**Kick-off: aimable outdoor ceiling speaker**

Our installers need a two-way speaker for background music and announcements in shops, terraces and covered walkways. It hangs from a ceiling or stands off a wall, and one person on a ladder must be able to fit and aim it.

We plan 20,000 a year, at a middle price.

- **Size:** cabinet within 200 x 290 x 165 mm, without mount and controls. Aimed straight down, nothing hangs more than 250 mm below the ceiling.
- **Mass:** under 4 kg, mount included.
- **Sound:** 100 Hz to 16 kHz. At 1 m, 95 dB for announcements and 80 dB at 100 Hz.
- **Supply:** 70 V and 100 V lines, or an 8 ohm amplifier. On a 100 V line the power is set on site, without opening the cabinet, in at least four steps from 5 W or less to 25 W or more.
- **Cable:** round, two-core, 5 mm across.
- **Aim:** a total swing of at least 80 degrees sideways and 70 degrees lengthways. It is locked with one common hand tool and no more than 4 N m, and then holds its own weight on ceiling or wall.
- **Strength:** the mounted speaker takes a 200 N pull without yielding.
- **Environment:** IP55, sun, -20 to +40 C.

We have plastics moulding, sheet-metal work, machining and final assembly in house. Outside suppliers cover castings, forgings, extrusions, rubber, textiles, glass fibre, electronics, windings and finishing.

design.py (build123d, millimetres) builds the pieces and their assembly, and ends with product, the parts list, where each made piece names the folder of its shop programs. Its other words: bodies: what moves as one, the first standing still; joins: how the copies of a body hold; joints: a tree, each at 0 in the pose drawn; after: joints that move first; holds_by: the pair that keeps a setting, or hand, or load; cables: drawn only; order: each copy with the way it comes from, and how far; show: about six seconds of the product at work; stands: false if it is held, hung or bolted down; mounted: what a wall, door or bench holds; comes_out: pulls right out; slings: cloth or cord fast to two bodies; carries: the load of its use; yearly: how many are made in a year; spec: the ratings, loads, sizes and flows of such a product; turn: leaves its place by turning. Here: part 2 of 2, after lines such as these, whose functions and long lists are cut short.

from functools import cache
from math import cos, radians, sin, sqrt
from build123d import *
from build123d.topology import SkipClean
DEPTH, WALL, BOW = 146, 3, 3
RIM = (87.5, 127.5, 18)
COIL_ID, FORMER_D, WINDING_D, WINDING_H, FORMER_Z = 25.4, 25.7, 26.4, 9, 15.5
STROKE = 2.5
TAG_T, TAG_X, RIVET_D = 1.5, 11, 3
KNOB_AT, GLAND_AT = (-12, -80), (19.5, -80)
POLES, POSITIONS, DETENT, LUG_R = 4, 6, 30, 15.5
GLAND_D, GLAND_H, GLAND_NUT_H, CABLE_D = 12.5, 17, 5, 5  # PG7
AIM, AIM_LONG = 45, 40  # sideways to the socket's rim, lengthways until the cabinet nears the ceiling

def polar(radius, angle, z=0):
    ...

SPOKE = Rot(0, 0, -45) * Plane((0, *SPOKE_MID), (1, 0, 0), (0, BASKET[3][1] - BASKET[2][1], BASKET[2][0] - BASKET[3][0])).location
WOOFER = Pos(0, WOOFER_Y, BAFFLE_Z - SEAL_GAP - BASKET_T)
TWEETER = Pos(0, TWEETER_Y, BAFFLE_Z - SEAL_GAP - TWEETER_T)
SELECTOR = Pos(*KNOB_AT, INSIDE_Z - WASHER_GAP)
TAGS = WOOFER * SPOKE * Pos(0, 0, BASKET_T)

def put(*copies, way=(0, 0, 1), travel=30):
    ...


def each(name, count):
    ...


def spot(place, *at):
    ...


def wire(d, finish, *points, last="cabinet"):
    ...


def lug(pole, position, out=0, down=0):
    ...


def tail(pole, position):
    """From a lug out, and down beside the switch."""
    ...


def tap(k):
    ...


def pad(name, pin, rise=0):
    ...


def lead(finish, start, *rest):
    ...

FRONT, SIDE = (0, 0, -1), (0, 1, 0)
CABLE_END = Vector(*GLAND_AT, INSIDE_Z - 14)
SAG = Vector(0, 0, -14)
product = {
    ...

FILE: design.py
    "cables": [
        # the two-core tail, cut short of where it joins the line
        wire(CABLE_D, "light grey plastic", CABLE_END, (*GLAND_AT, DEPTH), (*GLAND_AT, DEPTH + 20), (21, -73, 183), (22.5, -45, 195.5),
             (20.5, 10, 197), (9, 50, 195), (-8, 80, 192), (-27, 110, 184), (-41, 128, 171), (-51, 135, 153), (-57, 138, 120)),
        # the line's two cores to the wipers of the first deck
        lead("red", CABLE_END, CABLE_END + (-6, 0, -4), lug(0, 0, 3, 6), lug(0, 0)),
        lead("black", CABLE_END, CABLE_END + SAG, spot(SELECTOR, 0, 0, -30), lug(1, 0, 3, 20), lug(1, 0, 3, 3), lug(1, 0)),
        # positions 1 to 5: pole 0 picks a tap; poles 1 to 3 join the primary's common and both ends of the secondary, which stays apart from the line
        *[lead(colour, *tail(0, k), tap(k) + (0, -30, k), tap(k)) for k, colour in enumerate(("brown", "orange", "grey", "violet", "blue"), 1)],
        *[wire(0.8, "copper", lug(pole, k), lug(pole, k + 1)) for pole in range(1, POLES) for k in range(1, POSITIONS - 1)],
        *[lead(colour, *tail(pole, 1), tap(k) + (0, -30, -2), tap(k)) for colour, pole, k in (("black", 1, 0), ("white", 2, 6), ("yellow", 3, 7))],
        # position 6, for an 8 ohm amplifier: both cores go straight to the second deck; on a 100 V line the board's fuse opens
        *[lead(colour, lug(pole, POSITIONS), lug(pole, POSITIONS, 2, 5), lug(pole + 2, POSITIONS)) for pole, colour in enumerate(("red", "black"))],
        # the second deck's wipers to the crossover, and on to the drivers
        *[lead(colour, *tail(pin + 1, 0), pad("J1", pin, 28), pad("J1", pin)) for pin, colour in enumerate(("red", "black"), 1)],
        *[lead(colour, pad("J2", pin), pad("J2", pin, 30), spot(TAGS, way * TAG_X, -38, 28), spot(TAGS, way * TAG_X, 0, 5))
          for colour, pin, way in (("red", 1, -1), ("black", 2, 1))],
        *[lead(colour, pad("J3", pin), pad("J3", pin, 34), (20 + 4 * pin, 20, 68), spot(TWEETER, way * 10, 0, 21))
          for colour, pin, way in (("blue", 1, -1), ("black", 2, 1))],
        # braids from the tags to the coil
        *[wire(0.8, "copper", spot(TAGS, way * TAG_X, 0, 5), spot(TAGS, way * 16, 0, 1), spot(WOOFER, polar(38, 45 - 20 * way, 15)),
               spot(WOOFER, polar(FORMER_D / 2, 45 - 30 * way, 20.5)), last="cone") for way in (1, -1)],
    ],
    "order": [
        put("Shell-1"), put(*each("Insert", 4)),
        put("Gland washer-1"), put("Cable gland-1"), put("Gland nut-1", way=FRONT, travel=150),
        {"group": "switch", "steps": [put("Selector-1", "Selector shaft-1"), put("Selector washer-1")]},
        put("@switch", way=FRONT, travel=170), put("Selector nut-1"), put("Knob-1"),
        put("Transformer-1", "Crossover board-1", way=FRONT, travel=150),
        put(*each("Transformer screw", 4), *each("Board screw", 4), way=FRONT, travel=150),
        {"put": ["Wadding-1"], "path": [[0, -8, 0], [0, 0, -130]]},
        {"group": "woofer", "steps": [
            put("Top plate-1"), put("Basket-1", way=FRONT, travel=40), put(*each("Basket screw", 4), way=FRONT, travel=45),
            put("Tag strip-1", way=Plane(SPOKE).z_dir), put("Rivet-1", way=Plane(SPOKE).z_dir), put("Magnet-1"), put("Yoke-1"),
            put("Voice coil-1", way=FRONT, travel=45), put("Spider-1", way=FRONT), put("Cone-1", way=FRONT),
            put("Surround-1", way=FRONT), put("Dust cap-1", way=FRONT)]},
        {"group": "front", "steps": [
            put("Baffle-1"), put("Woofer gasket-1", "Tweeter gasket-1", way=FRONT), put("@woofer", way=FRONT, travel=70),
            put("Tweeter-1", way=FRONT), put(*each("Woofer screw", 4), *each("Tweeter screw", 3), way=FRONT),
            put("Vent-1", *each("Butyl strip", 2), way=FRONT), put("Baffle gasket-1", travel=70)]},
        put("@front", way=FRONT, travel=90), put(*each("Bonded seal", 6), way=FRONT, travel=80), put(*each("Baffle screw", 6), way=FRONT, travel=100),
        {"group": "cover", "steps": [put("Grille-1"), put("Grille cloth-1")]}, put("@cover", way=FRONT),
        {"group": "joint", "steps": [
            put("Socket-1"),
            {"group": "ball", "steps": [put("Ball stud-1"), put("Pressure cup-1", way=SIDE)]},
            put("@ball", way=FRONT, travel=85),
            {"group": "lock", "steps": [put("Clamp screw-1"), put("Lock nut-1", way=(0, -1, 0))]},
            put("@lock", way=SIDE)]},
        put("Ball seat-1"), put("@joint"), put(*each("Lock washer", 4), travel=70), put(*each("Socket screw", 4), travel=60), put("Jam nut-1"), put("Foot-1"),
    ],
    "show": [
        {"move": {"clamp": 180}, "seconds": 0.5}, {"move": {"aim.tilt": -AIM}, "seconds": 1.2},
        {"move": {"aim.tilt": 0, "aim.lean": 35, "aim.turn": 25}, "seconds": 1.4}, {"move": {"clamp": 0}, "seconds": 0.5},
        {"move": {"power": 120}, "seconds": 1},
        *[{"move": {"stroke": way * STROKE}, "seconds": 0.25} for way in (1, -1, 1, -1, 1, 0)],
    ],
    "carries": [{"on": ["Shell-1"], "newtons": 250}],  # eight times its weight
    "stands": False,
    "mounted": ["Foot-1"],
    "spec": {"size": [2 * RIM[1], 2 * RIM[0], None], "grams": 3200, "volts": 100, "watts": 30, "ip": 55,
             "loads": [{"joint": "clamp", "newton_metres": 3}]},
}
